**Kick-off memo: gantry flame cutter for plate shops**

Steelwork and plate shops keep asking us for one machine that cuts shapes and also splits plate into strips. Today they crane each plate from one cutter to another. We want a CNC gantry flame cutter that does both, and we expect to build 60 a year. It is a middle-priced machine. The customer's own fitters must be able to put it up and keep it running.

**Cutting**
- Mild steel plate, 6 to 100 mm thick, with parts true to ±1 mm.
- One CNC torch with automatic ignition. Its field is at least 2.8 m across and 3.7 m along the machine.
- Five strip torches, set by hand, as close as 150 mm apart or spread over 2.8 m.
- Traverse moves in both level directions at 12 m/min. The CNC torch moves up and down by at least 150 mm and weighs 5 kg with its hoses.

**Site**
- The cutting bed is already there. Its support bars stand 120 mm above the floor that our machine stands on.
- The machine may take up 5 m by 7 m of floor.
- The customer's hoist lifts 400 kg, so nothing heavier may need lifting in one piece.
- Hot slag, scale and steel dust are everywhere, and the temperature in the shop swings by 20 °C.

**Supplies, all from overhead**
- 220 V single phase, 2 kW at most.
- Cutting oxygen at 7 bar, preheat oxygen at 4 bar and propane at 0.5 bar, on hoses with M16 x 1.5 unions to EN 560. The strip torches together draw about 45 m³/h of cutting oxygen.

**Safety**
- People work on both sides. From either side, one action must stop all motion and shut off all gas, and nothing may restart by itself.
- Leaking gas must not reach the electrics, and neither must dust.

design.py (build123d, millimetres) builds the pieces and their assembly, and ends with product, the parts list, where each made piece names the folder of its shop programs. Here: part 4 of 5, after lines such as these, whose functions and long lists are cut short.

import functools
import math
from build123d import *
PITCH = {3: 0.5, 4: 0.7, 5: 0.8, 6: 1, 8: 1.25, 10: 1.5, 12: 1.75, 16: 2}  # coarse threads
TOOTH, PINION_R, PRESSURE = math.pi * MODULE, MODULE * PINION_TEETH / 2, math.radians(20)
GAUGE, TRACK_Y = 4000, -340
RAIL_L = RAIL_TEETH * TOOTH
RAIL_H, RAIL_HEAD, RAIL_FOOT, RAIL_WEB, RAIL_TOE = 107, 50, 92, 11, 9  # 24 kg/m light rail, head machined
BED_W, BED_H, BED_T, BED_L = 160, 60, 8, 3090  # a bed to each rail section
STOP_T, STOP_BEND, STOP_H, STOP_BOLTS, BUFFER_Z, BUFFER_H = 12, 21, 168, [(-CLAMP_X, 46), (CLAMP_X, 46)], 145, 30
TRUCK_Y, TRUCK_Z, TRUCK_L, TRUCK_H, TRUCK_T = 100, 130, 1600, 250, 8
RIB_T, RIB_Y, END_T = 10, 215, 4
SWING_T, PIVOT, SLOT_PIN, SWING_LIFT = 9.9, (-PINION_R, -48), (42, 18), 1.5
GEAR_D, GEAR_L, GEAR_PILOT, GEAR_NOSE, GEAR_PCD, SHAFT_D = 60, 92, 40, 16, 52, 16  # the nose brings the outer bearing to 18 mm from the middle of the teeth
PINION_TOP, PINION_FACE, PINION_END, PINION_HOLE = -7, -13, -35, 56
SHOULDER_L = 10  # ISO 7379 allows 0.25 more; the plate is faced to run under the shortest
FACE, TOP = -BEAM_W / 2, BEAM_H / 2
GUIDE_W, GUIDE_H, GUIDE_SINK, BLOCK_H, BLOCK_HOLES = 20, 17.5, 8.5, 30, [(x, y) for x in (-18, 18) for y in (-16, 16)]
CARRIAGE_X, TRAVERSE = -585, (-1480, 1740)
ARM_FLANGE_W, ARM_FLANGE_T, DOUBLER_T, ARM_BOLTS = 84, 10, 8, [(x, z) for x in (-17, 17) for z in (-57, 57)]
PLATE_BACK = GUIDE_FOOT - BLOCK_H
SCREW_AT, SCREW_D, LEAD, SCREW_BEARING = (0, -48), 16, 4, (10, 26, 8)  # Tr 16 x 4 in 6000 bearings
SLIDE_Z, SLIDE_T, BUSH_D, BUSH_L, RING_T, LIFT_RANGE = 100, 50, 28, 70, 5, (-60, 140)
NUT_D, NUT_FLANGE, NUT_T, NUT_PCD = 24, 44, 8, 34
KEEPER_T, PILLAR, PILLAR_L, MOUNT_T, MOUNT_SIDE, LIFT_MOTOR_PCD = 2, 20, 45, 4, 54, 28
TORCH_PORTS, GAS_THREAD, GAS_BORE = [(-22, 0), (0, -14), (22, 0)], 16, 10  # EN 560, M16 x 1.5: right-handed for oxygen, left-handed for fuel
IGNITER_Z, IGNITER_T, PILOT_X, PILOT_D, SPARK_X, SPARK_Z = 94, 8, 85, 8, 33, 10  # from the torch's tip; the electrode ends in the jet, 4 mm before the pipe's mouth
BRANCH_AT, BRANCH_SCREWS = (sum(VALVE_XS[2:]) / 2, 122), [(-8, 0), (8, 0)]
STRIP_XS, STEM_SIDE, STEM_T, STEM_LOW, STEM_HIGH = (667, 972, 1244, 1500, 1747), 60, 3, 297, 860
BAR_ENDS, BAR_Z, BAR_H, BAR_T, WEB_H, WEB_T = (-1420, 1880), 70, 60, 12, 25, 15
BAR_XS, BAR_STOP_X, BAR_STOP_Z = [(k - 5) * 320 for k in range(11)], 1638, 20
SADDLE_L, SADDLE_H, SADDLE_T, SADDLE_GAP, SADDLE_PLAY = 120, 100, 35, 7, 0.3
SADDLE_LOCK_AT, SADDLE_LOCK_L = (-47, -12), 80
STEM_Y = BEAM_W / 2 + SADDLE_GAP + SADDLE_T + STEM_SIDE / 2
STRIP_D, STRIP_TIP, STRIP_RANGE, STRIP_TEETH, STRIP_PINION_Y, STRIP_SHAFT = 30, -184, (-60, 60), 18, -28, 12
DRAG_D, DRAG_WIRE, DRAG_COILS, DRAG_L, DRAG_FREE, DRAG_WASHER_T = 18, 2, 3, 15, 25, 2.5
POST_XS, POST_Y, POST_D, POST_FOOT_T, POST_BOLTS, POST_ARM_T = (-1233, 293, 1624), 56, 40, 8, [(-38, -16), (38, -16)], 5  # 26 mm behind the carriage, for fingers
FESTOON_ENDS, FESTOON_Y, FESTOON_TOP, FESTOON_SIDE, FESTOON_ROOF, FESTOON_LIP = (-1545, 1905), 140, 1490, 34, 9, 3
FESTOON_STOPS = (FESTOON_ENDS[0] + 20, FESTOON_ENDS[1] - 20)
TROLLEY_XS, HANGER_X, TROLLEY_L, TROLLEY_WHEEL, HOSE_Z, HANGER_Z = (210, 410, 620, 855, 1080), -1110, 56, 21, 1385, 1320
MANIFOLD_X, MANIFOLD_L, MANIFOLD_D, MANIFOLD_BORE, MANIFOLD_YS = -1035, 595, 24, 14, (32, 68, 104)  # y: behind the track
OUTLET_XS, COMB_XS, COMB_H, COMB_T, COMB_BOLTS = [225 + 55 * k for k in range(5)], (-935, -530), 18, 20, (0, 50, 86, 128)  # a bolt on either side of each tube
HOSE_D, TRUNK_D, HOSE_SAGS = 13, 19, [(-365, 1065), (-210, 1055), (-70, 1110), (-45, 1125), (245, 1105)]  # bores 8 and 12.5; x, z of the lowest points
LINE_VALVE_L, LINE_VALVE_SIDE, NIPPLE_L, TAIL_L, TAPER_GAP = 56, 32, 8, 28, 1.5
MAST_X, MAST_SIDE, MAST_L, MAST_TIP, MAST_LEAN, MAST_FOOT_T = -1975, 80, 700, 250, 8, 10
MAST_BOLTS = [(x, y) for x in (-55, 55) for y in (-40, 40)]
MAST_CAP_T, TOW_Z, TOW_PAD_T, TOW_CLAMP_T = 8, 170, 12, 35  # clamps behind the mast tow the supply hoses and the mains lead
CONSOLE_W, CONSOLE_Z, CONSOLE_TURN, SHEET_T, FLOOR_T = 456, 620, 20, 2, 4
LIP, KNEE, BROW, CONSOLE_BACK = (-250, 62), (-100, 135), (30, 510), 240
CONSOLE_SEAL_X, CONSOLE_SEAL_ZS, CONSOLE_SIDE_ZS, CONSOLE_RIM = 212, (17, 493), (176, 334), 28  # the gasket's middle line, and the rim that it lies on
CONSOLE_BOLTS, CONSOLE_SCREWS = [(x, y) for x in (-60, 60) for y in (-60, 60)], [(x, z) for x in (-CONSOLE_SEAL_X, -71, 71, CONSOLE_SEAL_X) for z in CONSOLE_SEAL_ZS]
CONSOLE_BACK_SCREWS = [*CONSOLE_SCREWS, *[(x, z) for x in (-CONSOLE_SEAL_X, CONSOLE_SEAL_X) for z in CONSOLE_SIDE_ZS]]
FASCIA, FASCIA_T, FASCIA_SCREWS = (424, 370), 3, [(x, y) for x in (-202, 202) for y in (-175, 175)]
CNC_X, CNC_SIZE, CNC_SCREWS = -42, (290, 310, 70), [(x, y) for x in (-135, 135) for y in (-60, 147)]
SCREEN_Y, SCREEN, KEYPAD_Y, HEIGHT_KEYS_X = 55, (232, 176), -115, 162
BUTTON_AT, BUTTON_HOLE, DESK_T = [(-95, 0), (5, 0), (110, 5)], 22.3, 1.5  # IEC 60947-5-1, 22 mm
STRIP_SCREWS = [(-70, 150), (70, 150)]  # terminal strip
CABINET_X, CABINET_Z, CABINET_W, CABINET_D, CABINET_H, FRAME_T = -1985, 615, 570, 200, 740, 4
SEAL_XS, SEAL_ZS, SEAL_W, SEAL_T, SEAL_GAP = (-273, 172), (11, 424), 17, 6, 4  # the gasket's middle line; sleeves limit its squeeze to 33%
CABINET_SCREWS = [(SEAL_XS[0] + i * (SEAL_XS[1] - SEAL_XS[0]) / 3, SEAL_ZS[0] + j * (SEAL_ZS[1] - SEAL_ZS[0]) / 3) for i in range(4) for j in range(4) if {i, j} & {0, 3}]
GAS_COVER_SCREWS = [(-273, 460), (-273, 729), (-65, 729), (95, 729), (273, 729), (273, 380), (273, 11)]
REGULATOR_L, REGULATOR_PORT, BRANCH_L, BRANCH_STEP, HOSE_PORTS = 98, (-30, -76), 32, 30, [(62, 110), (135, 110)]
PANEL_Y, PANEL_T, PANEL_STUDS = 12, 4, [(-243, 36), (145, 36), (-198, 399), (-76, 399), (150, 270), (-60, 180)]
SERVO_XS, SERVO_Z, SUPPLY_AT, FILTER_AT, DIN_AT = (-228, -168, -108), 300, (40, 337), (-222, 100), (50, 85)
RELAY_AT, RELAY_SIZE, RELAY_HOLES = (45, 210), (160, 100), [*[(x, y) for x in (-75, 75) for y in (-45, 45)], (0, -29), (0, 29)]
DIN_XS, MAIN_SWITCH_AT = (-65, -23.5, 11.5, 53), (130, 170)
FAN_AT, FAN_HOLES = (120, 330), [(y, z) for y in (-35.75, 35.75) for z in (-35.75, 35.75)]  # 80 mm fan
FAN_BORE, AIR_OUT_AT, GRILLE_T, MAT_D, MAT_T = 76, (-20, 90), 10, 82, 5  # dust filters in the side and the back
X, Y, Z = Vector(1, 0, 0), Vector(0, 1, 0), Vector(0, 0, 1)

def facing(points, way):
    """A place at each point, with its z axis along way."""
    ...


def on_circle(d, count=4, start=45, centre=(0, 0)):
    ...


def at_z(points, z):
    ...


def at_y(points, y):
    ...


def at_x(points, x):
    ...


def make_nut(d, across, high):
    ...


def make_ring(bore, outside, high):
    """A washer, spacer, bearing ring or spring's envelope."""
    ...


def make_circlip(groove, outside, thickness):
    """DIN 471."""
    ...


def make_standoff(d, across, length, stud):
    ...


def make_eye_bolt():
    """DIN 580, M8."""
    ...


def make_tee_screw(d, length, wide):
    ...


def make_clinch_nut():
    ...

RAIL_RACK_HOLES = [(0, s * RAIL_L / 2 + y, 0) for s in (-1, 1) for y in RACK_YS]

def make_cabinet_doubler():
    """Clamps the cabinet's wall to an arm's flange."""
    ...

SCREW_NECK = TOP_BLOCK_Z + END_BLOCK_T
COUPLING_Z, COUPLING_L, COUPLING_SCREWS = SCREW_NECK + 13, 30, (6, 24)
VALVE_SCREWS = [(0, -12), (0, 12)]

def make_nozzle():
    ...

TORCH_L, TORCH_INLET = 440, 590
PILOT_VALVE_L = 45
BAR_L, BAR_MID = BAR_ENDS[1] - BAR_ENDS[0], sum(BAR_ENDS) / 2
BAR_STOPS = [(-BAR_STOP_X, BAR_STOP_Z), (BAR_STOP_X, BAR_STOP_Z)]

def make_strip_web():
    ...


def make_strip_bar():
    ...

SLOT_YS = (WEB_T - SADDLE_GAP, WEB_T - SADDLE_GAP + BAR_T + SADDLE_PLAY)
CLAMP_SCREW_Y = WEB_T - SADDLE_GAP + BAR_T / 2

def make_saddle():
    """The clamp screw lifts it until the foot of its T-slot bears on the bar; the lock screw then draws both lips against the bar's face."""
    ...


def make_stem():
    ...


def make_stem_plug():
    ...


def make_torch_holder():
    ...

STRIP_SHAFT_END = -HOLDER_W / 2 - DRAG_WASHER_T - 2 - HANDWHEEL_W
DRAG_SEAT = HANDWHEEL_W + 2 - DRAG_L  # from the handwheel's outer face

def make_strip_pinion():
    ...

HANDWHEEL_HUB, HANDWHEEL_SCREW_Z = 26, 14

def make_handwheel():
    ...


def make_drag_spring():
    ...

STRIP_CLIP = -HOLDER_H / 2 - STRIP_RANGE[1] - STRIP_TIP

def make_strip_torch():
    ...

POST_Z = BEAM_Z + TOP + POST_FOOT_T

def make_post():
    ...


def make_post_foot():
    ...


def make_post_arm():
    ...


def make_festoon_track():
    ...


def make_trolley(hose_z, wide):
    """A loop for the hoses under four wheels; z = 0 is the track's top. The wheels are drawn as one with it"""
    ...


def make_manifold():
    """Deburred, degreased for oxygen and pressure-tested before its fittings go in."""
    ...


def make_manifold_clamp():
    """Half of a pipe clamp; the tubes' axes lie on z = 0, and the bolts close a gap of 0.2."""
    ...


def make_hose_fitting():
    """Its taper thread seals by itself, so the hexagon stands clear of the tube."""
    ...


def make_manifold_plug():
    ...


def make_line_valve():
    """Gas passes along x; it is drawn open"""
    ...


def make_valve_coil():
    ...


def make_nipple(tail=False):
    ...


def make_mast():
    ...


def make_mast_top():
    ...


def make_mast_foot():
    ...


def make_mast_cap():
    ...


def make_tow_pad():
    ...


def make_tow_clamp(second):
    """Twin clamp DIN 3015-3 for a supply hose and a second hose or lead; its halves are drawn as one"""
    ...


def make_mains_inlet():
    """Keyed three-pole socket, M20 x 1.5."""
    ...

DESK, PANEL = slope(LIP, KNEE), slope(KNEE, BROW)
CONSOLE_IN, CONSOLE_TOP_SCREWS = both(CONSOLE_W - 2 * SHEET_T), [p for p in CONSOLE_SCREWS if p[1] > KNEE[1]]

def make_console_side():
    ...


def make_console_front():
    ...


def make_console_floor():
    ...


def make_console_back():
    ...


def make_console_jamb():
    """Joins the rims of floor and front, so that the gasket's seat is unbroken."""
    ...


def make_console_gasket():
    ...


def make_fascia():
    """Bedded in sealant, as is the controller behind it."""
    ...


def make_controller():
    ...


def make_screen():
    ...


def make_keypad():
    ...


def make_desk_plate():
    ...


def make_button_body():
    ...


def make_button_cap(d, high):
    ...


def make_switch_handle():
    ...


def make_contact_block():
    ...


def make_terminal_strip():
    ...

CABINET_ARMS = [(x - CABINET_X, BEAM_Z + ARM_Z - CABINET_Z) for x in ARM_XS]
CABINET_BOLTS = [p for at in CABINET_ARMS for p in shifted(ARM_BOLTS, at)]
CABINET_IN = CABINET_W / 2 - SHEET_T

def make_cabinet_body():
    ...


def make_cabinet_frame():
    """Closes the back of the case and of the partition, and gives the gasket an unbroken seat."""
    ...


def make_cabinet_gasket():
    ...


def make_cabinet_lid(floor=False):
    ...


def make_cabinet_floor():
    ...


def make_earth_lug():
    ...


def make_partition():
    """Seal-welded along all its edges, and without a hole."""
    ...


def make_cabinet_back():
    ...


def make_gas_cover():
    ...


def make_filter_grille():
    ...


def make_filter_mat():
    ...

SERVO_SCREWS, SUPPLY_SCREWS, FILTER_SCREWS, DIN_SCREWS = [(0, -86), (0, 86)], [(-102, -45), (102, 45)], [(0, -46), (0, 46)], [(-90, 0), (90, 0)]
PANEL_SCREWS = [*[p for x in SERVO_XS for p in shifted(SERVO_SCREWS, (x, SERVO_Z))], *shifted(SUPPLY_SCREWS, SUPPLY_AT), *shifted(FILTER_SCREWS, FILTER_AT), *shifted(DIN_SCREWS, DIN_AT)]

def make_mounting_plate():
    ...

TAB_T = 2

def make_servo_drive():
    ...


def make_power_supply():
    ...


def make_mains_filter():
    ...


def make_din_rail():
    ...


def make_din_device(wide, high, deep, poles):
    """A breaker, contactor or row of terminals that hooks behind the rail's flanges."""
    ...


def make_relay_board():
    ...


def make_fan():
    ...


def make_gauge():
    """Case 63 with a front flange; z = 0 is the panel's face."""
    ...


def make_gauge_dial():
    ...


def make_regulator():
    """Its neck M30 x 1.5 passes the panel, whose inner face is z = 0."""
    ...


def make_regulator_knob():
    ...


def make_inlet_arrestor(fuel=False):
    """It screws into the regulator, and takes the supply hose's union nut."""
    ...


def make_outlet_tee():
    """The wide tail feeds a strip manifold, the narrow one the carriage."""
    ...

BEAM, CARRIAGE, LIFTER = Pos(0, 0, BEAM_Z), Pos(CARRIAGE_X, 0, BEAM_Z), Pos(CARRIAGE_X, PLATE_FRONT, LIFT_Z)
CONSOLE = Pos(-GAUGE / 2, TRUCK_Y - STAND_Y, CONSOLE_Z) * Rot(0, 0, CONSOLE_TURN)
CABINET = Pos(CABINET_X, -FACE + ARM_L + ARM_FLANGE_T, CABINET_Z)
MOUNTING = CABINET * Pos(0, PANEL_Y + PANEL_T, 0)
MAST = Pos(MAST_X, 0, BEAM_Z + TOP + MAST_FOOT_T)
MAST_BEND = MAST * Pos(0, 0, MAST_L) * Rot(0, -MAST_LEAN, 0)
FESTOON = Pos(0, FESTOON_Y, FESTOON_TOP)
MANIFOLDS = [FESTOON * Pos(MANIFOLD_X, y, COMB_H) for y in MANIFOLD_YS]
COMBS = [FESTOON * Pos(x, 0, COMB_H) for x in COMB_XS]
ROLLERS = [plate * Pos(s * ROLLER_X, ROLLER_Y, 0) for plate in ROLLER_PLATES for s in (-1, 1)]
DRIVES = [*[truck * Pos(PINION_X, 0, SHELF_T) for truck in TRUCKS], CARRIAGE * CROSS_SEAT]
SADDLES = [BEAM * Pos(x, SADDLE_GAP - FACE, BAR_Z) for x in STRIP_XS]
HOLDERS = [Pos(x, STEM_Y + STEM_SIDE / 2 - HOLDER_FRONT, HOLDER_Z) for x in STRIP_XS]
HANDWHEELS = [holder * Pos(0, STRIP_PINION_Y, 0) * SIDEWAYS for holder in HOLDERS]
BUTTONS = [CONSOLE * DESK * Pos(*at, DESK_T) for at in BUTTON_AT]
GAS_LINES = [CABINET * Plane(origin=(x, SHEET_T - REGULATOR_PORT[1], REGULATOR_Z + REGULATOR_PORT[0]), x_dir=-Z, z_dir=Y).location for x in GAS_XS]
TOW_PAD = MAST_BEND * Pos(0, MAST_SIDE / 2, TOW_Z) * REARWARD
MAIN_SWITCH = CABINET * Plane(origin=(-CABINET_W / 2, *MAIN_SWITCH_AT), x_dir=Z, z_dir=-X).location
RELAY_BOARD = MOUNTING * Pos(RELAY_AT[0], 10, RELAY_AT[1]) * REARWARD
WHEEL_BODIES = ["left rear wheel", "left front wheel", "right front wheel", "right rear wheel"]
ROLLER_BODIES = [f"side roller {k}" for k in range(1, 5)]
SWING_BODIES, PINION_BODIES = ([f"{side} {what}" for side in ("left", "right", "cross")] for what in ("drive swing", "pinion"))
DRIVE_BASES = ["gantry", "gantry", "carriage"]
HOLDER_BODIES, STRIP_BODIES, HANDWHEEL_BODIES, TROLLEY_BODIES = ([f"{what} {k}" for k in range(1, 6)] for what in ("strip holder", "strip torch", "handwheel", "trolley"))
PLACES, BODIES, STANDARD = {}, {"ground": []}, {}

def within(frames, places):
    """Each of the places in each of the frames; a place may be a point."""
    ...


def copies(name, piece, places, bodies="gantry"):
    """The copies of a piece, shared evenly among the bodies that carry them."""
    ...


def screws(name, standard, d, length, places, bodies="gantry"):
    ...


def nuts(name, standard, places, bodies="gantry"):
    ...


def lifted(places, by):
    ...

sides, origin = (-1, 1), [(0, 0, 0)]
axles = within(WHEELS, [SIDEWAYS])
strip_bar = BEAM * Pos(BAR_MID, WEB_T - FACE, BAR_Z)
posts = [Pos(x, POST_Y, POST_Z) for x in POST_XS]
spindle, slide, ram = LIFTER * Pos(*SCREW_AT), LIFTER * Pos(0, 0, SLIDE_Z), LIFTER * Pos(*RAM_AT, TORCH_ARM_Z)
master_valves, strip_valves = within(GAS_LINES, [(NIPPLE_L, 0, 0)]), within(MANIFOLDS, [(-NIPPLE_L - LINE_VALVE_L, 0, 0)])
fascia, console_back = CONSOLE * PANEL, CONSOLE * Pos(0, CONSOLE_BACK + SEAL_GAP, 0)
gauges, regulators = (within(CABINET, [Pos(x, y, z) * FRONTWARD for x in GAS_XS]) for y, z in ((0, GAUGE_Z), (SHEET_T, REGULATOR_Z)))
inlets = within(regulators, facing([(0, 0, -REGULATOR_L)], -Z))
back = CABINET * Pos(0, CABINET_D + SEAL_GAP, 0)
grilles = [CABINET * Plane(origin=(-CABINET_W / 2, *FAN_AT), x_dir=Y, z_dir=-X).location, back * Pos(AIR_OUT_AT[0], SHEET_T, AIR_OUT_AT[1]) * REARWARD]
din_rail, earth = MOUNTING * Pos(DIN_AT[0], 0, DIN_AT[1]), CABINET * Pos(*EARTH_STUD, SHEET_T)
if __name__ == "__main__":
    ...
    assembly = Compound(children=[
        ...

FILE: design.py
        *copies("Strip web", make_strip_web(), within(BEAM, [(BAR_MID, -FACE, BAR_Z)])),  # Strip web
        *copies("Strip bar", make_strip_bar(), [strip_bar]),  # Strip bar
        *screws("Strip bar screw", "ISO10642", 8, 25, within(strip_bar, facing([(x, BAR_T, 0) for x in BAR_XS], Y))),  # Strip bar screw
        *screws("Bar stop screw", "ISO4762", 6, 12, within(strip_bar, facing(at_y(BAR_STOPS, BAR_T), Y))),  # Bar stop screw
        *copies("Saddle", make_saddle(), SADDLES, HOLDER_BODIES),  # Saddle
        *copies("Stem", make_stem(), [Pos(x, STEM_Y, STEM_LOW) for x in STRIP_XS], HOLDER_BODIES),  # Stem
        *copies("Stem plug", make_stem_plug(), lifted(PLACES["Stem"], STEM_HIGH - STEM_LOW), HOLDER_BODIES),  # Stem plug
        *copies("Saddle clamp screw", make_tee_screw(8, 55, 36), within(SADDLES, [(0, CLAMP_SCREW_Y, BAR_H / 2 + 55)]), HOLDER_BODIES),  # Saddle clamp screw
        *copies("Saddle lock screw", make_tee_screw(8, SADDLE_LOCK_L, 36), within(SADDLES, facing(at_y([SADDLE_LOCK_AT], SLOT_YS[0] + BAR_T + SADDLE_LOCK_L), Y)), HOLDER_BODIES),  # Saddle lock screw
        *copies("Torch holder", make_torch_holder(), HOLDERS, HOLDER_BODIES),  # Torch holder
        *copies("Torch lock screw", make_tee_screw(6, 16, 30), within(HOLDERS, facing([(0, STRIP_D / 2 + 16, 0)], Y)), HOLDER_BODIES),  # Torch lock screw
        *copies("Strip pinion", make_strip_pinion(), HANDWHEELS, HANDWHEEL_BODIES),  # Strip pinion
        *copies("Handwheel", make_handwheel(), lifted(HANDWHEELS, STRIP_SHAFT_END), HANDWHEEL_BODIES),  # Handwheel
        *copies("Drag spring", make_drag_spring(), lifted(PLACES["Handwheel"], DRAG_SEAT), HANDWHEEL_BODIES),  # Drag spring
        *copies("Drag washer", make_ring(13, 24, DRAG_WASHER_T), lifted(PLACES["Drag spring"], DRAG_L), HOLDER_BODIES),  # Drag washer
        *screws("Handwheel screw, thread lock", "ISO4026", 5, 8, within(PLACES["Handwheel"], facing([(HANDWHEEL_HUB / 2, 0, HANDWHEEL_SCREW_Z)], X)), HANDWHEEL_BODIES),  # Handwheel screw, thread lock
        *copies("Strip torch", make_strip_torch(), lifted(HOLDERS, STRIP_TIP), STRIP_BODIES),  # Strip torch
        *copies("Strip nozzle", make_nozzle(), PLACES["Strip torch"], STRIP_BODIES),  # Strip nozzle
        *copies("Torch circlip", make_circlip(28.6, 37, 1.5), lifted(PLACES["Strip torch"], STRIP_CLIP - 1.5), STRIP_BODIES),  # Torch circlip

        *copies("Post foot", make_post_foot(), posts),  # Post foot
        *copies("Post", make_post(), posts),  # Post
        *copies("Post arm", make_post_arm(), lifted(posts, FESTOON_TOP - POST_Z)),  # Post arm
        *screws("Post screw", "ISO4762", 8, 16, within(posts, at_z(POST_BOLTS, 0))),  # Post screw
        *copies("Festoon track", make_festoon_track(), [FESTOON]),  # Festoon track
        *copies("Eye bolt", make_eye_bolt(), within(FESTOON, [(x, 0, POST_ARM_T) for x in POST_XS])),  # Eye bolt
        *screws("Track stop screw", "ISO4762", 6, 16, within(FESTOON, [(x, 0, 0) for x in FESTOON_STOPS])),  # Track stop screw
        *copies("Hose trolley", make_trolley(HOSE_Z, 44), within(FESTOON, [(x, 0, 0) for x in TROLLEY_XS]), TROLLEY_BODIES),  # Hose trolley
        *copies("Lead trolley", make_trolley(HANGER_Z, 20), within(FESTOON, [(HANGER_X, 0, 0)]), "lead trolley"),  # Lead trolley
        *copies("Manifold clamp", make_manifold_clamp(), within(COMBS, [Rot(0, 180, 0), Rot(0, 0, 0)])),  # Manifold clamp
        *screws("Manifold screw", "ISO4762", 6, 45, within(COMBS, [(0, COMB_BOLTS[0], COMB_H)])),  # Manifold screw
        *screws("Manifold bolt", "ISO4762", 6, 45, within(COMBS, [(0, y, COMB_H) for y in COMB_BOLTS[1:]])),  # Manifold bolt
        *nuts("Manifold nut", "ISO4032 M6", within(COMBS, facing([(0, y, -COMB_H) for y in COMB_BOLTS[1:]], -Z))),  # Manifold nut
        *copies("Manifold", make_manifold(), MANIFOLDS),  # Manifold
        *copies("Hose fitting", make_hose_fitting(), within(MANIFOLDS, facing([(x, 0, -MANIFOLD_D / 2) for x in OUTLET_XS], -Z))),  # Hose fitting
        *copies("Manifold plug", make_manifold_plug(), within(MANIFOLDS, facing([(MANIFOLD_L, 0, 0)], X))),  # Manifold plug
        *copies("Manifold valve", make_line_valve(), strip_valves),  # Manifold valve
        *copies("Manifold valve coil", make_valve_coil(), strip_valves),  # Manifold valve coil
        *copies("Trunk fitting", make_nipple(tail=True), within(strip_valves, facing(origin, -X))),  # Trunk fitting
        *copies("Nipple", make_nipple(), [*within(MANIFOLDS, facing(origin, -X)), *within(GAS_LINES, facing(origin, X))]),  # Nipple
        *copies("Mast foot", make_mast_foot(), [MAST]),  # Mast foot
        *copies("Mast", make_mast(), [MAST]),  # Mast
        *copies("Mast top", make_mast_top(), [MAST_BEND]),  # Mast top
        *copies("Mast cap", make_mast_cap(), lifted([MAST_BEND], MAST_TIP)),  # Mast cap
        *copies("Mains inlet", make_mains_inlet(), lifted([MAST_BEND], MAST_TIP + MAST_CAP_T)),  # Mains inlet
        *copies("Tow pad", make_tow_pad(), [TOW_PAD]),  # Tow pad
        *copies("Oxygen hose clamp", make_tow_clamp(TRUNK_D), lifted([TOW_PAD], TOW_PAD_T)),  # Oxygen hose clamp
        *copies("Fuel hose and lead clamp", make_tow_clamp(10), lifted([TOW_PAD], TOW_PAD_T + TOW_CLAMP_T)),  # Fuel hose and lead clamp
        *screws("Tow bolt, thread lock", "ISO4017", 8, 80, lifted([TOW_PAD], TOW_PAD_T + 2 * TOW_CLAMP_T)),  # Tow bolt, thread lock
        *screws("Mast screw", "ISO4762", 8, 20, within(MAST, at_z(MAST_BOLTS, 0))),  # Mast screw

        *copies("Console floor", make_console_floor(), [CONSOLE]),  # Console floor
        *copies("Console front", make_console_front(), [CONSOLE]),  # Console front
        *copies("Console side", make_console_side(), within(CONSOLE, [(s * (CONSOLE_W - SHEET_T) / 2, 0, 0) for s in sides])),  # Console side
        *screws("Console bolt", "ISO4762", 8, 12, within(CONSOLE, at_z(CONSOLE_BOLTS, FLOOR_T))),  # Console bolt
        *copies("Console clinch nut", make_clinch_nut(), [*within(CONSOLE, facing(at_y(CONSOLE_TOP_SCREWS, CONSOLE_BACK - SHEET_T), -Y)), *within(fascia, facing(at_z(FASCIA_SCREWS, -SHEET_T), -Z))]),  # Console clinch nut
        *copies("Console jamb", make_console_jamb(), within(CONSOLE, [(s * CONSOLE_SEAL_X, CONSOLE_BACK, 0) for s in sides])),  # Console jamb
        *copies("Console back", make_console_back(), [console_back]),  # Console back
        *copies("Console gasket", make_console_gasket(), within(console_back, [(0, -SEAL_T, 0)])),  # Console gasket
        *copies("Console sleeve", make_ring(4.2, 8, SEAL_GAP), within(console_back, facing(at_y(CONSOLE_BACK_SCREWS, -SEAL_GAP), Y))),  # Console sleeve
        *screws("Console back screw", "ISO7380", 4, 12, within(console_back, facing(at_y(CONSOLE_BACK_SCREWS, SHEET_T), Y))),  # Console back screw
        *copies("Fascia", make_fascia(), [fascia]),  # Fascia
        *screws("Fascia screw", "ISO7380", 4, 8, within(fascia, at_z(FASCIA_SCREWS, FASCIA_T))),  # Fascia screw
        *copies("Controller", make_controller(), within(fascia, [(CNC_X, 0, 0)])),  # Controller
        *copies("Screen", make_screen(), within(fascia, [(CNC_X, SCREEN_Y, 0)])),  # Screen
        *screws("Controller screw", "ISO7380", 4, 8, within(PLACES["Controller"], at_z(CNC_SCREWS, FASCIA_T))),  # Controller screw
        *copies("Keypad", make_keypad(), within(fascia, [(CNC_X, KEYPAD_Y, FASCIA_T)])),  # Keypad
        *copies("Desk plate", make_desk_plate(), [CONSOLE * DESK]),  # Desk plate
        *copies("Push button body", make_button_body(), BUTTONS[:2]),  # Push button body
        *copies("Push button", make_button_cap(22, 13), BUTTONS[:2]),  # Push button
        *copies("Stop button body", make_button_body(), BUTTONS[2:]),  # Stop button body
        *copies("Emergency stop button", make_button_cap(40, 34), BUTTONS[2:]),  # Emergency stop button
        *copies("Contact block", make_contact_block(), lifted(BUTTONS[:2], -DESK_T - SHEET_T)),  # Contact block
        *copies("Stop contact block", make_contact_block(), lifted(BUTTONS[2:], -DESK_T - SHEET_T)),  # Stop contact block
        *copies("Terminal strip", make_terminal_strip(), within(CONSOLE, [(0, STRIP_SCREWS[0][1], FLOOR_T)])),  # Terminal strip
        *screws("Terminal strip screw", "ISO7380", 4, 10, within(CONSOLE, at_z(STRIP_SCREWS, FLOOR_T + 5))),  # Terminal strip screw

        *copies("Cabinet body", make_cabinet_body(), [CABINET]),  # Cabinet body
        *copies("Cabinet floor", make_cabinet_floor(), [CABINET]),  # Cabinet floor
        *copies("Cabinet lid", make_cabinet_lid(), lifted([CABINET], CABINET_H - SHEET_T)),  # Cabinet lid
        *copies("Partition", make_partition(), [CABINET]),  # Partition
        *copies("Cabinet frame", make_cabinet_frame(), within(CABINET, [(0, CABINET_D, 0)])),  # Cabinet frame
        *screws("Earth stud", "ISO7380", 6, 16, within(earth, facing([(0, 0, -SHEET_T)], -Z))),  # Earth stud
        *copies("Earth lock washer", make_ring(6.4, 11, 0.7), [earth]),  # Earth lock washer
        *copies("Earth lug", make_earth_lug(), lifted([earth], 0.7)),  # Earth lug
        *nuts("Earth nut", "ISO4032 M6", lifted([earth], 1.7)),  # Earth nut
        *copies("Cabinet doubler", make_cabinet_doubler(), within(CABINET, at_y(CABINET_ARMS, SHEET_T))),  # Cabinet doubler
        *screws("Cabinet bolt", "ISO4762", 8, 20, within(CABINET, facing(at_y(CABINET_BOLTS, SHEET_T + DOUBLER_T), Y))),  # Cabinet bolt
        *copies("Main switch body", make_button_body(), [MAIN_SWITCH]),  # Main switch body
        *copies("Main switch handle", make_switch_handle(), [MAIN_SWITCH]),  # Main switch handle
        *copies("Main switch contacts", make_contact_block(), lifted([MAIN_SWITCH], -SHEET_T)),  # Main switch contacts
        *copies("Cabinet back", make_cabinet_back(), [back]),  # Cabinet back
        *copies("Cabinet gasket", make_cabinet_gasket(), within(back, [(0, -SEAL_T, 0)])),  # Cabinet gasket
        *copies("Gasket sleeve", make_ring(4.2, 6, SEAL_GAP), within(back, facing(at_y(CABINET_SCREWS, -SEAL_GAP), Y))),  # Gasket sleeve
        *copies("Cabinet clinch nut", make_clinch_nut(), within(grilles[1], facing(at_z(FAN_HOLES, -SHEET_T), -Z))),  # Cabinet clinch nut
        *screws("Cabinet back screw", "ISO7380", 4, 12, within(back, facing(at_y(CABINET_SCREWS, SHEET_T), Y))),  # Cabinet back screw
        *copies("Gas cover", make_gas_cover(), PLACES["Cabinet frame"]),  # Gas cover
        *screws("Gas cover screw", "ISO7380", 4, 8, within(CABINET, facing(at_y(GAS_COVER_SCREWS, CABINET_D + SHEET_T), Y))),  # Gas cover screw
        *copies("Plate standoff", make_ring(4, 7.1, PANEL_Y), within(CABINET, facing(at_y(PANEL_STUDS, 0), Y))),  # Plate standoff
        *copies("Mounting plate", make_mounting_plate(), within(CABINET, [(0, PANEL_Y, 0)])),  # Mounting plate
        *screws("Mounting plate screw", "ISO7380", 4, 12, within(MOUNTING, facing(at_y(PANEL_STUDS, 0), Y))),  # Mounting plate screw
        *copies("Servo drive", make_servo_drive(), within(MOUNTING, [(x, 0, SERVO_Z) for x in SERVO_XS])),  # Servo drive
        *copies("Power supply", make_power_supply(), within(MOUNTING, at_y([SUPPLY_AT], 0))),  # Power supply
        *copies("Mains filter", make_mains_filter(), within(MOUNTING, at_y([FILTER_AT], 0))),  # Mains filter
        *screws("Device screw", "ISO7380", 4, 8, within(MOUNTING, facing(at_y(PANEL_SCREWS[:-2], TAB_T), Y))),  # Device screw
        *copies("Mounting rail", make_din_rail(), [din_rail]),  # Mounting rail
        *screws("Mounting rail screw", "ISO7380", 4, 8, within(din_rail, facing(at_y(DIN_SCREWS, 1), Y))),  # Mounting rail screw
        *copies("Circuit breaker", make_din_device(36, 82, 72, 2), within(din_rail, [(DIN_XS[0], 0, 0)])),  # Circuit breaker
        *copies("Contactor", make_din_device(45, 78, 90, 4), within(din_rail, [(DIN_XS[1], 0, 0)])),  # Contactor
        *copies("Safety relay", make_din_device(22.5, 99, 110, 3), within(din_rail, [(DIN_XS[2], 0, 0)])),  # Safety relay
        *copies("Terminal row", make_din_device(58, 48, 44, 10), within(din_rail, [(DIN_XS[3], 0, 0)])),  # Terminal row
        *copies("Relay standoff", make_standoff(3, 5.5, 10, 6), within(RELAY_BOARD, at_z(RELAY_HOLES, -10))),  # Relay standoff
        *copies("Relay board", make_relay_board(), [RELAY_BOARD]),  # Relay board
        *screws("Relay board screw", "ISO4762", 3, 6, within(RELAY_BOARD, at_z(RELAY_HOLES, 1.6))),  # Relay board screw
        *copies("Fan", make_fan(), within(CABINET, at_x([FAN_AT], -CABINET_IN))),  # Fan
        *copies("Filter grille", make_filter_grille(), grilles),  # Filter grille
        *copies("Filter mat", make_filter_mat(), grilles),  # Filter mat
        *screws("Fan screw", "ISO7380", 4, 20, within(grilles, at_z(FAN_HOLES, GRILLE_T))),  # Fan screw
        *copies("Pressure gauge", make_gauge(), gauges[:2]),  # Pressure gauge
        *copies("Fuel gauge", make_gauge(), gauges[2:]),  # Fuel gauge
        *copies("Gauge dial", make_gauge_dial(), gauges[:2]),  # Gauge dial
        *copies("Fuel gauge dial", make_gauge_dial(), gauges[2:]),  # Fuel gauge dial
        *screws("Gauge screw", "ISO4762", 3, 8, within(gauges, at_z(on_circle(75, 3, 90), 2))),  # Gauge screw
        *nuts("Gauge nut", "ISO4032 M3", within(gauges, facing(at_z(on_circle(75, 3, 90), -SHEET_T), -Z))),  # Gauge nut
        *copies("Regulator", make_regulator(), regulators[:2]),  # Regulator
        *copies("Fuel regulator", make_regulator(), regulators[2:]),  # Fuel regulator
        *copies("Regulator nut", make_nut(30, 36, 6), lifted(regulators, SHEET_T)),  # Regulator nut
        *copies("Regulator knob", make_regulator_knob(), regulators),  # Regulator knob
        *copies("Master solenoid valve", make_line_valve(), master_valves),  # Master solenoid valve
        *copies("Master valve coil", make_valve_coil(), master_valves),  # Master valve coil
        *copies("Gas inlet", make_inlet_arrestor(), inlets[:2]),  # Gas inlet
        *copies("Fuel inlet", make_inlet_arrestor(fuel=True), inlets[2:]),  # Fuel inlet
        *copies("Gas outlet tee", make_outlet_tee(), within(master_valves, [(LINE_VALVE_L, 0, 0)])),  # Gas outlet tee
    ])

    # ------------------------------------------------------------ pieces
    RED, YELLOW, BLACK, GREY, DARK = "#e8432e paint", "#f6cc0c paint", "#1c1c22 paint", "#a9abb0 paint", "#2f2c2a paint"
    S235, DC01, ALUMINIUM = "mild steel S235", "steel DC01", "aluminium 6061-T6"

    def made(material, finish, *names):
        return {name: {"folder": name.lower().replace(" ", "_"), "material": material, "finish": finish} for name in names}

    def bought(name, material, finish, grams, *threads):
        return {"bought": name, "material": material, "finish": finish, "grams": grams, **({"threads": [t for group in threads for t in group]} if threads else {})}

    def thread(male, d, points, way, length, pitch=None):
        return [{"male": male, "d": d, "pitch": pitch or PITCH[d], "from": list(p), "to": list(Vector(p) + way * length)} for p in points]

    def male(d, z0, z1, pitch=None):
        return thread(True, d, [(0, 0, z0)], Z, z1 - z0, pitch)

    def female(d, z0, z1, pitch=None):
        return thread(False, d, [(0, 0, z0)], Z, z1 - z0, pitch)

    servo = "AC servo gear motor 220 V 400 W with encoder and planetary gearbox 25:1, output 28 N m, 120 rpm, on taper roller bearings for 3,200 N radial, with spring-applied brake 1.3 N m, 24 V, for emergency stops"
    lift_drive = "planetary gear motor 36 mm, 24 V, 300 rpm, 0.6 N m, encoder"
    guide = "profile rail and carriage 20, standard, 3740 long, 17.8 kN"
    lead_screw = "lead screw Tr16x4 with machined ends and flanged bronze nut"
    follower = "cam follower KRE 47 with eccentric collar"
    torch, strip_torch = "oxy-fuel machine cutting torch, barrel 32, inlets M16x1.5, left-handed for fuel, with nozzle", "oxy-fuel machine cutting torch, barrel 30, with rack, arrestors and nozzle"
    controller, gauge = "CNC cutting controller 24 V 25 W with 10.4 inch screen", "oxygen pressure gauge 63, 1.6 MPa, oil-free, with front flange"
    button, stop_button = "push button 22 mm, green, flush", "emergency stop button 22 mm, 40 mm head, twist release"
    gas_valve = "solenoid valve 2/2 for oxygen and fuel gas, 24 V 6 W, closed at rest"
    line_valve = "solenoid valve 2/2 for oxygen and fuel gas, oil-free, M16x1.5, seat 12 mm, Kv 2.4, 24 V 8 W, IP65, closed at rest"
    fuel_gauge, air_filter = "fuel gas pressure gauge 63, 0.25 MPa, with front flange", "fan filter 80 mm with grille and dust mat, IP54"
    stop_station = "emergency stop button in surface box with rear cable entry, 40 mm head, 2 NC"
    main_switch = "rotary main switch 22 mm, 250 V 20 A, lockable"
    valve_feet = thread(False, 4, at_z(VALVE_SCREWS, 0), Z, 7)
    valve_ports = thread(False, GAS_THREAD, origin, X, 13, 1.5) + thread(False, GAS_THREAD, [(LINE_VALVE_L, 0, 0)], -X, 13, 1.5)
    regulator_threads = male(30, 0, 14, 1.5) + male(10, 14, 28, 1) + female(GAS_THREAD, -REGULATOR_L, 13 - REGULATOR_L, 1.5) + thread(False, GAS_THREAD, [(0, *REGULATOR_PORT)], Y, 13, 1.5)
    stud, socket = male(GAS_THREAD, -11, 0, 1.5), female(GAS_THREAD, 0, 10, 1.5)

    pieces = {
        **STANDARD,
        **made(S235, DARK, "Rail bed", "Bed splice", "End stop", "Limit dog", "Rack seat"),
        **made(S235, "blackened steel", "Rail clamp", "Fishplate", "Roller plate", "Swing plate", "Spring lug", "Spring anchor", "Striker"),
        **made(S235, RED, "Master deck", "Truck deck", "Truck inner side", "Truck outer side", "Truck rib", "End rib", "Wheel cheek", "Drive shelf"),
        **made(S235, RED, "Pedestal side", "Pedestal slope", "Pedestal top", "Console post", "Console collar", "Console flange"),
        **made(DC01, RED, "Truck door"),
        **made(DC01, GREY, "Beam cover", "Desk plate"),
        **made(S235, GREY, "End plate"),
        **made("rubber NBR", "black rubber", "Wiper"),
        **made("foam", "black rubber", "Cabinet gasket", "Console gasket"),
        **made("steel C45", "steel", "Wheel", "Axle", "Strip pinion", "Strip bar"),
        **made("spring steel", "blackened steel", "Mesh spring", "Drag spring"),
        **made(S235, YELLOW, "Beam", "Beam foot", "Beam rib", "Stop block", "Chain tray", "Cabinet arm", "Arm flange", "Strip web"),
        **made(S235, YELLOW, "Saddle", "Stem", "Torch holder", "Mast foot", "Mast", "Mast top", "Mast cap", "Tow pad"),
        **made(S235, "steel", "Guide seat", "Cross rack seat"),
        **made(S235, "zinc steel", "Carriage plate", "Post foot", "Post", "Post arm", "Bearing keeper", "Motor mount", "Wiper keeper", "Cabinet doubler", "Mounting plate"),
        **made(ALUMINIUM, "black anodised aluminium", "Lifter back", "Bottom block", "Top block", "Manifold clamp"),
        **made(ALUMINIUM, "aluminium", "Lifter slide", "Torch arm"),
        **made("hardened shaft steel", "ground steel", "Guide rod"),
        **made("steel C45", "blackened steel", "Ram"),
        **made(DC01, BLACK, "Lifter cover", "Head front", "Head cap", "Valve cover", "Console front", "Console side", "Console back"),
        **made(DC01, BLACK, "Cabinet body", "Cabinet floor", "Cabinet lid", "Partition", "Cabinet back", "Gas cover"),
        **made(S235, BLACK, "Lifter head", "Valve shelf", "Console floor", "Console jamb", "Cabinet frame"),
        **made("stainless steel 304", "stainless steel", "Igniter bracket"),
        "Pilot pipe": {"folder": "pilot_pipe", "material": "stainless steel 304", "finish": "stainless steel", "threads": male(PILOT_D, -10, 0, 1)},
        **made("brass C360", "brass", "Handwheel", "Manifold"),
        **made("aluminium 6063-T6", "aluminium", "Festoon track"),
        **made("aluminium 5052-H32", GREY, "Fascia"),
        **made("FR4", "green plastic", "Lifter board", "Relay board"),
        "Rail": bought("guide rail 24 kg/m, head machined, drilled, 3 m", "rail steel", "#3d3733 paint", 71000),
        "Rail rack": bought("rack module 2, 20 x 20, tapped, matched lengths", "steel C45", "blackened steel", 16700, thread(False, 6, RAIL_RACK_HOLES, X, 11)),
        "Cross rack": bought("rack module 2, 20 x 20, counterbored", "steel C45", "blackened steel", 10300),
        "Pinion": bought("spur gear module 2, 20 teeth, hardened, bore 16 with keyway", "case-hardening steel 16MnCr5", "blackened steel", 240),
        "Weld nut": bought("hexagon weld nut DIN 929 M12", "mild steel S235", DARK, 14, female(12, -1.25, 8.75)),
        "Wiper sleeve": bought("spacer sleeve 4.2 x 6 x 5", "steel", "zinc steel", 0.6),
        "Gasket sleeve": bought("spacer sleeve 4.2 x 6 x 4", "steel", "zinc steel", 0.5),
        "Console sleeve": bought("spacer sleeve 4.2 x 8 x 4", "steel", "zinc steel", 1.1),
        "Rail buffer": bought("rubber buffer 30 x 30, stud M8", "rubber NR", "black rubber", 45, male(8, -20, 0)),
        "Beam buffer": bought("rubber buffer 20 x 15, stud M6", "rubber NR", "black rubber", 14, male(6, -12, 0)),
        "Buffer ring": bought("rubber buffer ring 15.5 x 28 x 5", "rubber NBR", "black rubber", 3),
        **{f"Wheel bearing {ring} ring": bought("sealed ball bearing 6205-2RS C3", "bearing steel", "steel", grams) for ring, grams in (("inner", 48), ("outer", 80))},
        **{f"Screw bearing {ring} ring": bought("sealed ball bearing 6000-2RS", "bearing steel", "steel", grams) for ring, grams in (("inner", 7), ("outer", 12))},
        "Axle circlip": bought("shaft circlip DIN 471 25 x 1.2", "spring steel", "blackened steel", 2) | {"flexible": True},
        "Bush circlip": bought("shaft circlip DIN 471 28 x 1.5", "spring steel", "blackened steel", 3) | {"flexible": True},
        "Torch circlip": bought("shaft circlip DIN 471 30 x 1.5", "spring steel", "blackened steel", 3) | {"flexible": True},
        "Side roller stud": bought(follower, "bearing steel", "steel", 220, male(20, 18, 40.5, 1.5)),
        "Side roller": bought(follower, "bearing steel", "ground steel", 180),
        "Door spacer": bought("spacer sleeve 6.4 x 12 x 18", "steel", "zinc steel", 11),
        "Limit switch": bought("inductive limit switch M12x1, reach 4 mm, 24 V, normally closed", "brass", "nickel", 25, male(12, 2, 42, 1)),
        "Lift limit switch": bought("flat inductive limit switch, reach 5 mm, 24 V, normally closed", "PBT-GF30", "#d9a520 plastic", 15),
        "Gearbox": bought(servo, "steel", "steel", 1400, thread(False, 5, at_z(on_circle(GEAR_PCD), 0), Z, 10)),
        "Servo motor": bought(servo, "steel and aluminium", "black paint", 1700),
        "Gearbox shaft": bought(servo, "alloy steel 42CrMo4", "steel", 110, female(6, PINION_END + 1, PINION_END + 17)),
        "Pinion washer": bought("large washer 6.4 x 22 x 2", "steel", "zinc steel", 5),
        "Spring washer": bought("large washer ISO 7093 M8", "steel", "zinc steel", 6),
        "Ram washer": bought("shaft end washer 10.5 x 32 x 6, hardened", "steel", "blackened steel", 33),
        "Shoulder screw, thread lock": bought("shoulder screw 10 x 10, M8, 12.9", "steel", "blackened steel", 20, male(8, -SHOULDER_L - 13, -SHOULDER_L)),
        "Beam dowel": {"bought": "ISO2338 12x36"},
        "Guide rail": bought(guide, "bearing steel", "ground steel", 8270),
        "Guide block": bought(guide, "bearing steel", "ground steel", 300, thread(False, 5, at_z(BLOCK_HOLES, BLOCK_H), -Z, 6)),
        "Drag chain": bought("drag chain 32 x 60, radius 100, with dividers and end brackets", "PA6", "black plastic", 2200),
        "Seat bedding": bought("epoxy casting resin for bedding machine guides", "resin", "dark grey plastic", 390),
        "Hose clip": bought("hose clamp for three hoses of 13 mm, with foot", "PP", "black plastic", 12),
        "Oxygen hose clamp": bought("twin clamp DIN 3015-3, 19 and 19, with cover plate", "PP and steel", "black plastic", 75),
        "Fuel hose and lead clamp": bought("twin clamp DIN 3015-3, 19 and 10, with cover plate", "PP and steel", "black plastic", 80),
        "Stop station": bought(stop_station, "PC", "#f6cc0c plastic", 160),
        "Far stop button": bought(stop_station, "PC", "#e02030 plastic", 15),
        "Hose bush": bought("snap-in cable bush, hole 50, wall 2", "PA6", "black plastic", 3),
        "Cable bush": bought("snap-in cable bush, hole 40, wall 8", "PA6", "black plastic", 3),
        "Large cable bush": bought("snap-in cable bush, hole 50, wall 8", "PA6", "black plastic", 4),
        "Console cable bush": bought("snap-in cable bush, hole 40, wall 4", "PA6", "black plastic", 3),
        "Hole plug": bought("snap-in blanking plug, hole 10, wall 3", "PA6", "black plastic", 0.5),
        **{f"{case} clinch nut": {"bought": "CLINCH M4"} for case in ("Head", "Console", "Cabinet")},
        "Cable gland": bought("cable gland M16x1.5", "PA6", "black plastic", 8, male(16, -12, 0, 1.5)),
        "Lead screw": bought(lead_screw, "steel C45", "steel", 420, male(10, SCREW_NECK, SCREW_NECK + 10, 1)),
        "Lead nut": bought(lead_screw, "phosphor bronze", "bronze", 150),
        "Screw spacer": bought("shim ring DIN 988 10 x 14 x 2", "steel", "steel", 1),
        "Coupling": bought("beam coupling 20 x 30, bores 8", "aluminium 7075-T6", "aluminium", 20, thread(False, 4, [(10, 0, z) for z in COUPLING_SCREWS], -X, 6)),
        "Motor pillar": bought("male-female hexagon standoff M4 x 45 + 10", "brass", "brass", 15, male(4, -10, 0), female(4, PILLAR_L - 10, PILLAR_L)),
        "Relay standoff": bought("male-female hexagon standoff M3 x 10 + 6", "brass", "brass", 2, male(3, -6, 0), female(3, 2.5, 10)),
        "Board standoff": {"bought": "STANDOFF M3x10"},
        "Plate standoff": {"bought": "STANDOFF M4x12"},
        "Lift motor": bought(lift_drive, "steel and zinc", "steel", 390, thread(False, 3, at_z(on_circle(LIFT_MOTOR_PCD, start=0), 0), Z, 7)),
        "Lift motor shaft": bought(lift_drive, "steel C45", "steel", 11),
        "Ball bush": bought("linear ball bush 16 x 28 x 70, long, 1230 N", "bearing steel", "ground steel", 145),
        "Height keypad": bought("membrane keypad, three keys, self-adhesive", "PET", "#c9ccd2 plastic", 15),
        "Keypad": bought("membrane keypad for the controller, self-adhesive", "PET", "#5b5f6b plastic", 45),
        "Torch solenoid valve": bought(gas_valve, "brass", "brass", 300, valve_feet),
        **{name: bought(line_valve, "brass", "brass", 380, valve_ports) for name in ("Master solenoid valve", "Manifold valve")},
        **{name: bought(line_valve, "PA6-GF30", "black plastic", 150) for name in ("Master valve coil", "Manifold valve coil")},
        "Ignition unit": bought("spark ignition transformer 24 V 12 W, 15 kV, potted in a sealed case IP65, leads moulded in", "PBT-GF30 V0", "black plastic", 140),
        "Fuel branch": bought("gas distributor block, one inlet, two outlets, tails 8", "brass", "brass", 180, thread(False, 4, at_z(BRANCH_SCREWS, 0), Z, 8)),
        "Cutting torch": bought(torch, "brass", "brass", 1700, thread(True, GAS_THREAD, at_z(TORCH_PORTS, TORCH_INLET), -Z, 10, 1.5)),
        "Cutting nozzle": bought(torch, "copper", "copper", 70),
        "Strip torch": bought(strip_torch, "brass", "#8a7a55 metal", 1400),
        "Strip nozzle": bought(strip_torch, "copper", "chrome", 70),
        "Flashback arrestor": bought("oxygen flashback arrestor M16x1.5 with hose tail 8", "brass", "brass", 90, socket),
        "Fuel arrestor": bought("fuel gas flashback arrestor M16x1.5 left-handed with hose tail 8", "brass", "brass", 90, socket),
        "Pilot valve": bought("gas needle valve M8x1, inlet M16x1.5 left-handed", "brass", "brass", 95, female(8, 0, 10, 1), male(GAS_THREAD, PILOT_VALVE_L, PILOT_VALVE_L + 12, 1.5)),
        "Spark electrode": bought("spark electrode M10x1 with high-tension terminal", "ceramic", "white ceramic", 25, male(10, -12, 0, 1)),
        "Stem plug": bought("tube plug 60 x 60", "LDPE", "#f6cc0c plastic", 18),
        "Saddle clamp screw": bought("T-handle screw M8 x 55", "steel", "#e0b410 paint", 55, male(8, -55, 0)),
        "Saddle lock screw": bought("T-handle screw M8 x 80 with brass tip", "steel", "zinc steel", 65, male(8, -SADDLE_LOCK_L, 0)),
        "Torch lock screw": bought("T-handle screw M6 x 16 with brass tip", "steel", "zinc steel", 20, male(6, -16, 0)),
        "Drag washer": {"bought": "ISO7089 M12"},
        "Eye bolt": bought("eye bolt DIN580 M8, 140 kg, steel C15E, zinc-plated", "steel", "zinc steel", 55, male(8, -13, 0)),
        "Hose trolley": bought("festoon trolley for C-track, loop 44", "steel", "zinc steel", 150),
        "Lead trolley": bought("festoon trolley for C-track, long hanger", "steel", "zinc steel", 160),
        "Hose fitting": bought("hose fitting M10x1 taper, tail 8, oil-free, with oxygen-safe thread sealant", "brass", "brass", 15, male(10, -6, TAPER_GAP, 1)),
        "Manifold plug": bought("screw plug M16x1.5 with oxygen-safe thread sealant", "brass", "brass", 38, male(16, -11, 0, 1.5)),
        "Trunk fitting": bought("hose fitting M16x1.5, tail 12.5, oil-free, with oxygen-safe thread sealant", "brass", "brass", 42, stud),
        "Nipple": bought("hexagon nipple M16x1.5, oil-free, with oxygen-safe thread sealant", "brass", "brass", 40, stud, male(GAS_THREAD, NIPPLE_L, NIPPLE_L + 11, 1.5)),
        "Mains inlet": bought("circular mains inlet M20, 250 V 16 A, three poles, keyed", "zinc", "nickel", 45, male(20, -14, 0, 1.5)),
        "Main switch body": bought(main_switch, "PA6 V0", "#f6cc0c plastic", 20, male(22, -22, 0, 1)),
        "Main switch handle": bought(main_switch, "PA6 V0", "#e02030 plastic", 8),
        "Main switch contacts": bought("contact block, two poles, 250 V 20 A, with fixing ring M22", "PA6 V0", "black plastic", 60, female(22, -21, 0, 1)),
        "Controller": bought(controller, "steel", "dark grey paint", 3200, thread(False, 4, at_z(CNC_SCREWS, 0), -Z, 8)),
        "Screen": bought(controller, "glass", "#bfe3f5 plastic", 250),

        "Push button body": bought(button, "zinc", "chrome", 30, male(22, -22, 0, 1)),
        "Push button": bought(button, "PC", "#1fa850 plastic", 3),
        "Stop button body": bought(stop_button, "zinc", "chrome", 30, male(22, -22, 0, 1)),
        "Emergency stop button": bought(stop_button, "PC", "#e02030 plastic", 15),
        "Contact block": bought("contact block 1 NO + 1 NC, 250 V 6 A, with fixing ring M22", "PA6 V0", "black plastic", 35, female(22, -21, 0, 1)),
        "Stop contact block": bought("contact block 2 NC, positive opening, 250 V 6 A, with fixing ring M22", "PA6 V0", "black plastic", 35, female(22, -21, 0, 1)),
        "Terminal strip": bought("barrier terminal strip, 12 poles", "PA6 V0", "black plastic", 90),
        "Servo drive": bought("AC servo drive 220 V 400 W", "aluminium and PC-ABS V0", "#3a3d44 plastic", 900),
        "Power supply": bought("enclosed power supply 24 V 200 W, 8.8 A, with mounting feet", "aluminium", "aluminium", 660),
        "Mains filter": bought("mains filter 250 V 10 A", "steel", "zinc steel", 250),
        "Mounting rail": bought("top hat rail EN 60715, 35 x 7.5", "steel", "zinc steel", 65),
        "Circuit breaker": bought("circuit breaker, two poles, C10, 230 V", "PA6 V0", "white plastic", 220),
        "Contactor": bought("contactor 12 A, coil 24 V DC, with mirror contact", "PA6 V0", "#d8d8d4 plastic", 480),
        "Safety relay": bought("safety relay 24 V 2.5 W, two channels, monitored reset, 3 NO 6 A", "PA6 V0", "#f6cc0c plastic", 190),
        "Filter grille": bought(air_filter, "PC-ABS V0", "grey plastic", 40),
        "Filter mat": bought(air_filter, "polyester felt", "white felt", 2),
        "Terminal row": bought("rail terminals 2.5 mm2, ten ways, with earth", "PA6 V0", "grey plastic", 110),
        "Earth lock washer": bought("serrated lock washer DIN 6798 A 6.4", "spring steel", "zinc steel", 0.4),
        "Earth lug": bought("ring lug M6 for 4 mm2", "copper", "tin", 2),
        "Fan": bought("fan 80 x 25, 24 V 2 W, with threaded inserts", "PBT-GF30", "black plastic", 80, thread(False, 4, at_x(FAN_HOLES, 0), X, 25)),
        "Pressure gauge": bought(gauge, "steel", "black paint", 170),
        "Gauge dial": bought(gauge, "aluminium", "white paint", 10),
        "Fuel gauge": bought(fuel_gauge, "steel", "black paint", 170),
        "Fuel gauge dial": bought(fuel_gauge, "aluminium", "white paint", 10),
        "Regulator": bought("panel oxygen regulator 10 bar, 80 m3/h, oil-free, ports M16x1.5", "brass", "brass", 1200, regulator_threads),
        "Fuel regulator": bought("panel propane regulator 1.5 bar, 10 m3/h, ports M16x1.5", "brass", "brass", 1200, regulator_threads),
        "Regulator nut": bought("panel nut M30x1.5", "PA6", "black plastic", 4, female(30, 0, 6, 1.5)),
        "Regulator knob": bought("regulator knob M10x1", "PA6", "black plastic", 35, female(10, 16, 34, 1)),
        "Gas inlet": bought("oxygen flashback arrestor with non-return valve, 80 m3/h, inlet M16x1.5", "brass", "brass", 260, stud),
        "Fuel inlet": bought("fuel gas flashback arrestor with non-return valve, 10 m3/h, inlet M16x1.5 left-handed", "brass", "brass", 260, stud),
        "Gas outlet tee": bought("gas distributor block M16x1.5, tails 12.5 and 8, oil-free, with oxygen-safe thread sealant", "brass", "brass", 400, thread(True, GAS_THREAD, origin, -X, 11, 1.5)),
    }

    def every(name, pick=slice(None)):
        return [f"{name}-{k + 1}" for k in range(len(PLACES[name]))][pick]

    def share(name, k, of):
        """The k-th of so many equal shares of a piece's copies."""
        each = len(PLACES[name]) // of
        return every(name, slice(k * each, (k + 1) * each))

    def place(copy):
        name, _, number = copy.rpartition("-")
        return PLACES[name][int(number) - 1]

    def spot(frame, point=(0, 0, 0)):
        return [round(v, 4) for v in (frame * Pos(*point)).position]

    def way_of(frame, way=Z):
        return [round(v, 6) for v in (frame * Pos(way)).position - frame.position]

    # ------------------------------------------------------------ joins
    def joined(kind, these, those):
        """Joins each of these to its share of those."""
        these, those = (every(v) if isinstance(v, str) else v for v in (these, those))
        return [[a, those[k * len(those) // len(these)], kind] for k, a in enumerate(these)]

    decks = ["Master deck-1", "Truck deck-1"]
    welds = [  # MIG fillet welds; TIG on the sheet cases
        ("Truck inner side", decks), ("Truck outer side", decks), *[(rib, wall) for rib in ("Truck rib", "End rib") for wall in (decks, "Truck inner side", "Truck outer side")],
        ("Wheel cheek", decks), ("Drive shelf", "Truck outer side"), ("Truck rib", "Drive shelf"),
        ("Pedestal side", decks), ("Pedestal slope", decks), ("Pedestal slope", every("Pedestal side")[::2]), ("Pedestal slope", every("Pedestal side")[1::2]), ("Pedestal side", "Pedestal top"),
        ("Console post", "Master deck"), ("Console collar", "Console post"), ("Console flange", "Console collar"), ("Spring lug", "Swing plate"), ("Weld nut", "Rail bed"), ("Bed splice", "Rail bed"),
        *[(name, "Beam") for name in ("Beam foot", "Beam rib", "Cross rack seat", "Stop block", "Chain tray", "Cabinet arm", "Strip web")], ("Arm flange", "Cabinet arm"),
        ("Saddle", "Stem"), ("Torch holder", "Stem"), ("Post foot", "Post"), ("Post arm", "Post"), ("Mast foot", "Mast"), ("Mast top", "Mast"), ("Mast cap", "Mast top"), ("Tow pad", "Mast top"),
        ("Console side", "Console front"), ("Console side", "Console floor"), ("Console floor", "Console front"),
        *[("Console jamb", name) for name in ("Console side", "Console front", "Console floor")],
        ("Cabinet floor", "Cabinet body"), ("Cabinet lid", "Cabinet body"), ("Partition", "Cabinet body"), ("Partition", "Cabinet floor"),
        *[("Cabinet frame", name) for name in ("Cabinet body", "Cabinet floor", "Cabinet lid", "Partition")],
    ]
    joins = [
        *[join for these, those in welds for join in joined("weld", these, those)],
        *joined("press", "Wheel bearing outer ring", "Wheel"), *joined("press", "Beam dowel", "Pedestal top"), *joined("press", ["Screw bearing inner ring-1"], "Lead screw"),
        *joined("snap", "Bush circlip", "Ball bush"),
        *joined("press", "Buffer ring", 2 * every("Guide rod")), *joined("press", "Stem plug", "Stem"),
        *joined("press", "Board standoff", "Head front"), *joined("press", "Plate standoff", "Cabinet body"),
        *joined("press", "Head clinch nut", ["Head front-1", "Head cap-1"]), *joined("press", "Console clinch nut", "Console front"), *joined("press", "Cabinet clinch nut", "Cabinet back"),
        *joined("snap", every("Cable bush")[:3], "Beam"), *joined("snap", every("Cable bush")[3:], ["Cabinet doubler-1"]), *joined("snap", "Large cable bush", ["Master deck-1", *3 * ["Beam-1"]]),
        *joined("snap", "Console cable bush", "Console floor"), *joined("snap", "Hole plug", "Lifter head"), *joined("snap", "Hose bush", "Cabinet body"),
        *joined("clamp", ["Ram-1", "Cutting torch-1"], "Torch arm"),
        *joined("glue", "Height keypad", ["Head front-1", "Fascia-1"]), *joined("glue", "Keypad", "Fascia"),
        *joined("glue", "Seat bedding", "Beam"), *joined("glue", "Seat bedding", "Guide seat"), *joined("glue", "Cabinet gasket", "Cabinet back"), *joined("glue", "Console gasket", "Console back"),
        *joined("snap", ["Circuit breaker-1", "Contactor-1", "Safety relay-1", "Terminal row-1"], "Mounting rail"),
    ]

    # ------------------------------------------------------------ joints
    def hinge(body, on, frame, point=(0, 0, 0), **more):
        return {"name": body, "type": "hinge", "on": on, "moves": body, "at": spot(frame, point), "axis": way_of(frame), **more}

    def slider(name, body, on, frame, axis, ends, **more):
        return {"name": name, "type": "slide", "on": on, "moves": body, "at": spot(frame), "axis": list(axis), "range": list(ends), **more}

    def stop(joint, at, *between):
        return {"joint": joint, "at": at, "between": list(between)}

    def gaps(xs, ends, pitch):
        """How far each of a row of sliders goes until it meets its neighbour or an end."""
        return [(low - x, high - x) for x, low, high in zip(xs, [ends[0], *[x + pitch for x in xs[:-1]]], [*[x - pitch for x in xs[1:]], ends[1]])]

    free_run = RAIL_L - BUFFER_H - TRUCK_L / 2 - END_T
    travel, traverse = [TRACK_Y - TRUCK_Y + s * free_run for s in sides], [x - CARRIAGE_X for x in TRAVERSE]
    holder_ranges = gaps(STRIP_XS, [BAR_MID + s * (BAR_STOP_X - 5 - SADDLE_L / 2) for s in sides], SADDLE_L)
    trolley_ranges = gaps((HANGER_X, *TROLLEY_XS), [x - s * (3 + TROLLEY_L / 2) for x, s in zip(FESTOON_STOPS, sides)], TROLLEY_L)
    trolleys, trolley_bodies = ["Lead trolley-1", *every("Hose trolley")], ["lead trolley", *TROLLEY_BODIES]
    per_degree = math.radians(STRIP_TEETH / 2)
    joints = [
        slider("travel", "gantry", "ground", Pos(-GAUGE / 2, TRUCK_Y, BED_H + RAIL_H), Y, travel, lifts_off=True),  # the left rail guides
        slider("traverse", "carriage", "gantry", CARRIAGE * Pos(0, PLATE_BACK, 0), X, traverse),
        slider("lift", "torch slide", "carriage", slide * Pos(*SCREW_AT, SLIDE_T + NUT_T), Z, LIFT_RANGE),
        hinge("lead screw", "carriage", spindle, (0, 0, SCREW_NECK)),
        *[hinge(body, "gantry", frame) for body, frame in zip(WHEEL_BODIES, axles)],
        *[hinge(body, "gantry", frame, (0, 0, -10)) for body, frame in zip(ROLLER_BODIES, ROLLERS)],
        *[hinge(body, on, frame, (*PIVOT, SWING_T / 2), range=[-SWING_LIFT, 0]) for body, on, frame in zip(SWING_BODIES, DRIVE_BASES, DRIVES)],
        *[hinge(body, on, frame) for body, on, frame in zip(PINION_BODIES, SWING_BODIES, DRIVES)],
        *[slider(body, body, "gantry", frame, X, ends, holds_by=[f"Saddle clamp screw-{k + 1}", "Strip bar-1"]) for k, (body, frame, ends) in enumerate(zip(HOLDER_BODIES, SADDLES, holder_ranges))],
        *[slider(body, body, on, frame, Z, STRIP_RANGE, holds_by=[f"Torch lock screw-{k + 1}", f"Strip torch-{k + 1}"]) for k, (body, on, frame) in enumerate(zip(STRIP_BODIES, HOLDER_BODIES, HOLDERS))],
        *[hinge(body, on, frame) for body, on, frame in zip(HANDWHEEL_BODIES, HOLDER_BODIES, HANDWHEELS)],
        *[slider(body, body, "gantry", place(copy) * Pos(0, 0, -20), X, ends) for body, copy, ends in zip(trolley_bodies, trolleys, trolley_ranges)],
    ]
    stops = [
        stop("travel", travel[0], "End plate-3", "Rail buffer-3"), stop("travel", travel[1], "End plate-4", "Rail buffer-4"),
        *[stop("traverse", at, "Striker-1", pad) for at, pad in zip(traverse, every("Beam buffer"))],
        stop("lift", LIFT_RANGE[0], "Ball bush-1", "Buffer ring-1"), stop("lift", LIFT_RANGE[1], "Ball bush-1", "Buffer ring-3"),
        *[stop(body, 0, f"Pinion-{k + 1}", rack) for k, (body, rack) in enumerate(zip(SWING_BODIES, ("Rail rack-1", "Rail rack-2", "Cross rack-1")))],
        *[stop(body, ends[side], f"Saddle-{k + 1}", ["Bar stop screw-1", *every("Saddle"), "Bar stop screw-2"][k + 2 * side]) for k, (body, ends) in enumerate(zip(HOLDER_BODIES, holder_ranges)) for side in (0, 1)],
        *[stop(body, at, f"{name}-{k + 1}", f"Torch holder-{k + 1}") for k, body in enumerate(STRIP_BODIES) for at, name in zip(STRIP_RANGE, ("Strip torch", "Torch circlip"))],
        *[stop(body, ends[side], trolleys[k], ["Track stop screw-1", *trolleys, "Track stop screw-2"][k + 2 * side]) for k, (body, ends) in enumerate(zip(trolley_bodies, trolley_ranges)) for side in (0, 1)],
    ]
    turn = math.degrees(1 / PINION_R)
    couples = [
        {"follows": "left pinion", "drive": "travel", "ratio": -turn, "between": ["Pinion-1", "Rail rack-1"]},
        {"follows": "right pinion", "drive": "travel", "ratio": turn, "between": ["Pinion-2", "Rail rack-2"]},
        {"follows": "cross pinion", "drive": "traverse", "ratio": turn, "between": ["Pinion-3", "Cross rack-1"]},
        {"follows": "lead screw", "drive": "lift", "ratio": -360 / LEAD, "between": ["Lead screw-1", "Lead nut-1"], "unit": True},
        *[{"follows": body, "drive": "travel", "between": [f"Wheel-{k + 1}", f"Rail-{rail}"], "friction": True} for k, (body, rail) in enumerate(zip(WHEEL_BODIES, (1, 2, 3, 4)))],
        *[{"follows": body, "drive": "travel", "between": [f"Side roller-{k + 1}", f"Rail-{k // 2 + 1}"], "friction": True} for k, body in enumerate(ROLLER_BODIES)],
        *[{"follows": wheel, "drive": body, "ratio": 1 / per_degree, "between": [f"Strip pinion-{k + 1}", f"Strip torch-{k + 1}"]} for k, (wheel, body) in enumerate(zip(HANDWHEEL_BODIES, STRIP_BODIES))],
    ]

    # ------------------------------------------------------------ order of assembly
    def fit(these, way=Z, travel=60):
        """Steps that put copies in along a way in their own coordinates."""
        steps = {}
        for copy in every(these) if isinstance(these, str) else these:
            steps.setdefault(tuple(way_of(place(copy), way)), []).append(copy)
        return [{"put": group, "from": list(source), "travel": travel} for source, group in steps.items()]

    def singly(these, way=Z, travel=60):
        return [step for copy in (every(these) if isinstance(these, str) else these) for step in fit([copy], way, travel)]

    def unit(these, way=Z, travel=60):
        """The parts of one bought unit go in together."""
        return [{"put": these, "from": way_of(place(these[0]), way), "travel": travel}]

    def along(these, *moves):
        return [{"put": every(these) if isinstance(these, str) else these, "path": [list(move) for move in moves]}]

    def aside(name, steps, way, travel):
        return [{"group": name, "steps": steps}, {"put": [f"@{name}"], "from": list(way), "travel": travel}]

    def wheel_steps(k):
        bearings = [unit([f"Wheel bearing outer ring-{n}", f"Wheel bearing inner ring-{n}"]) for n in (2 * k + 1, 2 * k + 2)]
        steps = [*fit([f"Wheel-{k + 1}"]), *bearings[0], *bearings[1], *fit([f"Axle-{k + 1}"], Z, 130), *fit(share("Axle circlip", k, 4))]
        return [*aside(f"wheel {k + 1}", steps, -Z, 220), *fit(share("Axle screw", k, 4))]

    def roller_steps(k):
        rollers = [step for n in (2 * k + 1, 2 * k + 2) for step in unit([f"Side roller stud-{n}", f"Side roller-{n}"], -Z)]
        return [*aside(f"rollers {k + 1}", [*fit([f"Roller plate-{k + 1}"]), *rollers, *fit(share("Roller nut", k, 2))], -Z, 120), *fit(share("Roller plate screw", k, 2))]

    def drive_steps(k, travel):
        mine = lambda name: share(name, k, 3)
        steps = [*fit(mine("Swing plate")), *fit(mine("Spring lug")), *unit([*mine("Gearbox"), *mine("Servo motor"), *mine("Gearbox shaft")]), *fit(mine("Gearbox screw")),
                 *fit(mine("Pinion"), -Z), *fit(mine("Pinion washer"), -Z), *fit(mine("Pinion screw, thread lock"))]
        return [*aside(f"drive {k + 1}", steps, way_of(DRIVES[k]), travel), *fit(mine("Shoulder screw, thread lock")),
                *fit(mine("Mesh spring")), *fit(mine("Spring washer")), *fit(mine("Mesh bolt, thread lock"), Z, 100)]

    def anchor_steps(k):
        return [*fit(share("Spring anchor", k, 3)), *fit(share("Anchor screw", k, 3))]

    def switch_steps(*numbers):
        return [*fit([f"Limit switch-{n}" for n in numbers], -Z), *fit([f"Switch nut-{2 * n - 1}" for n in numbers], -Z), *fit([f"Switch nut-{2 * n}" for n in numbers])]
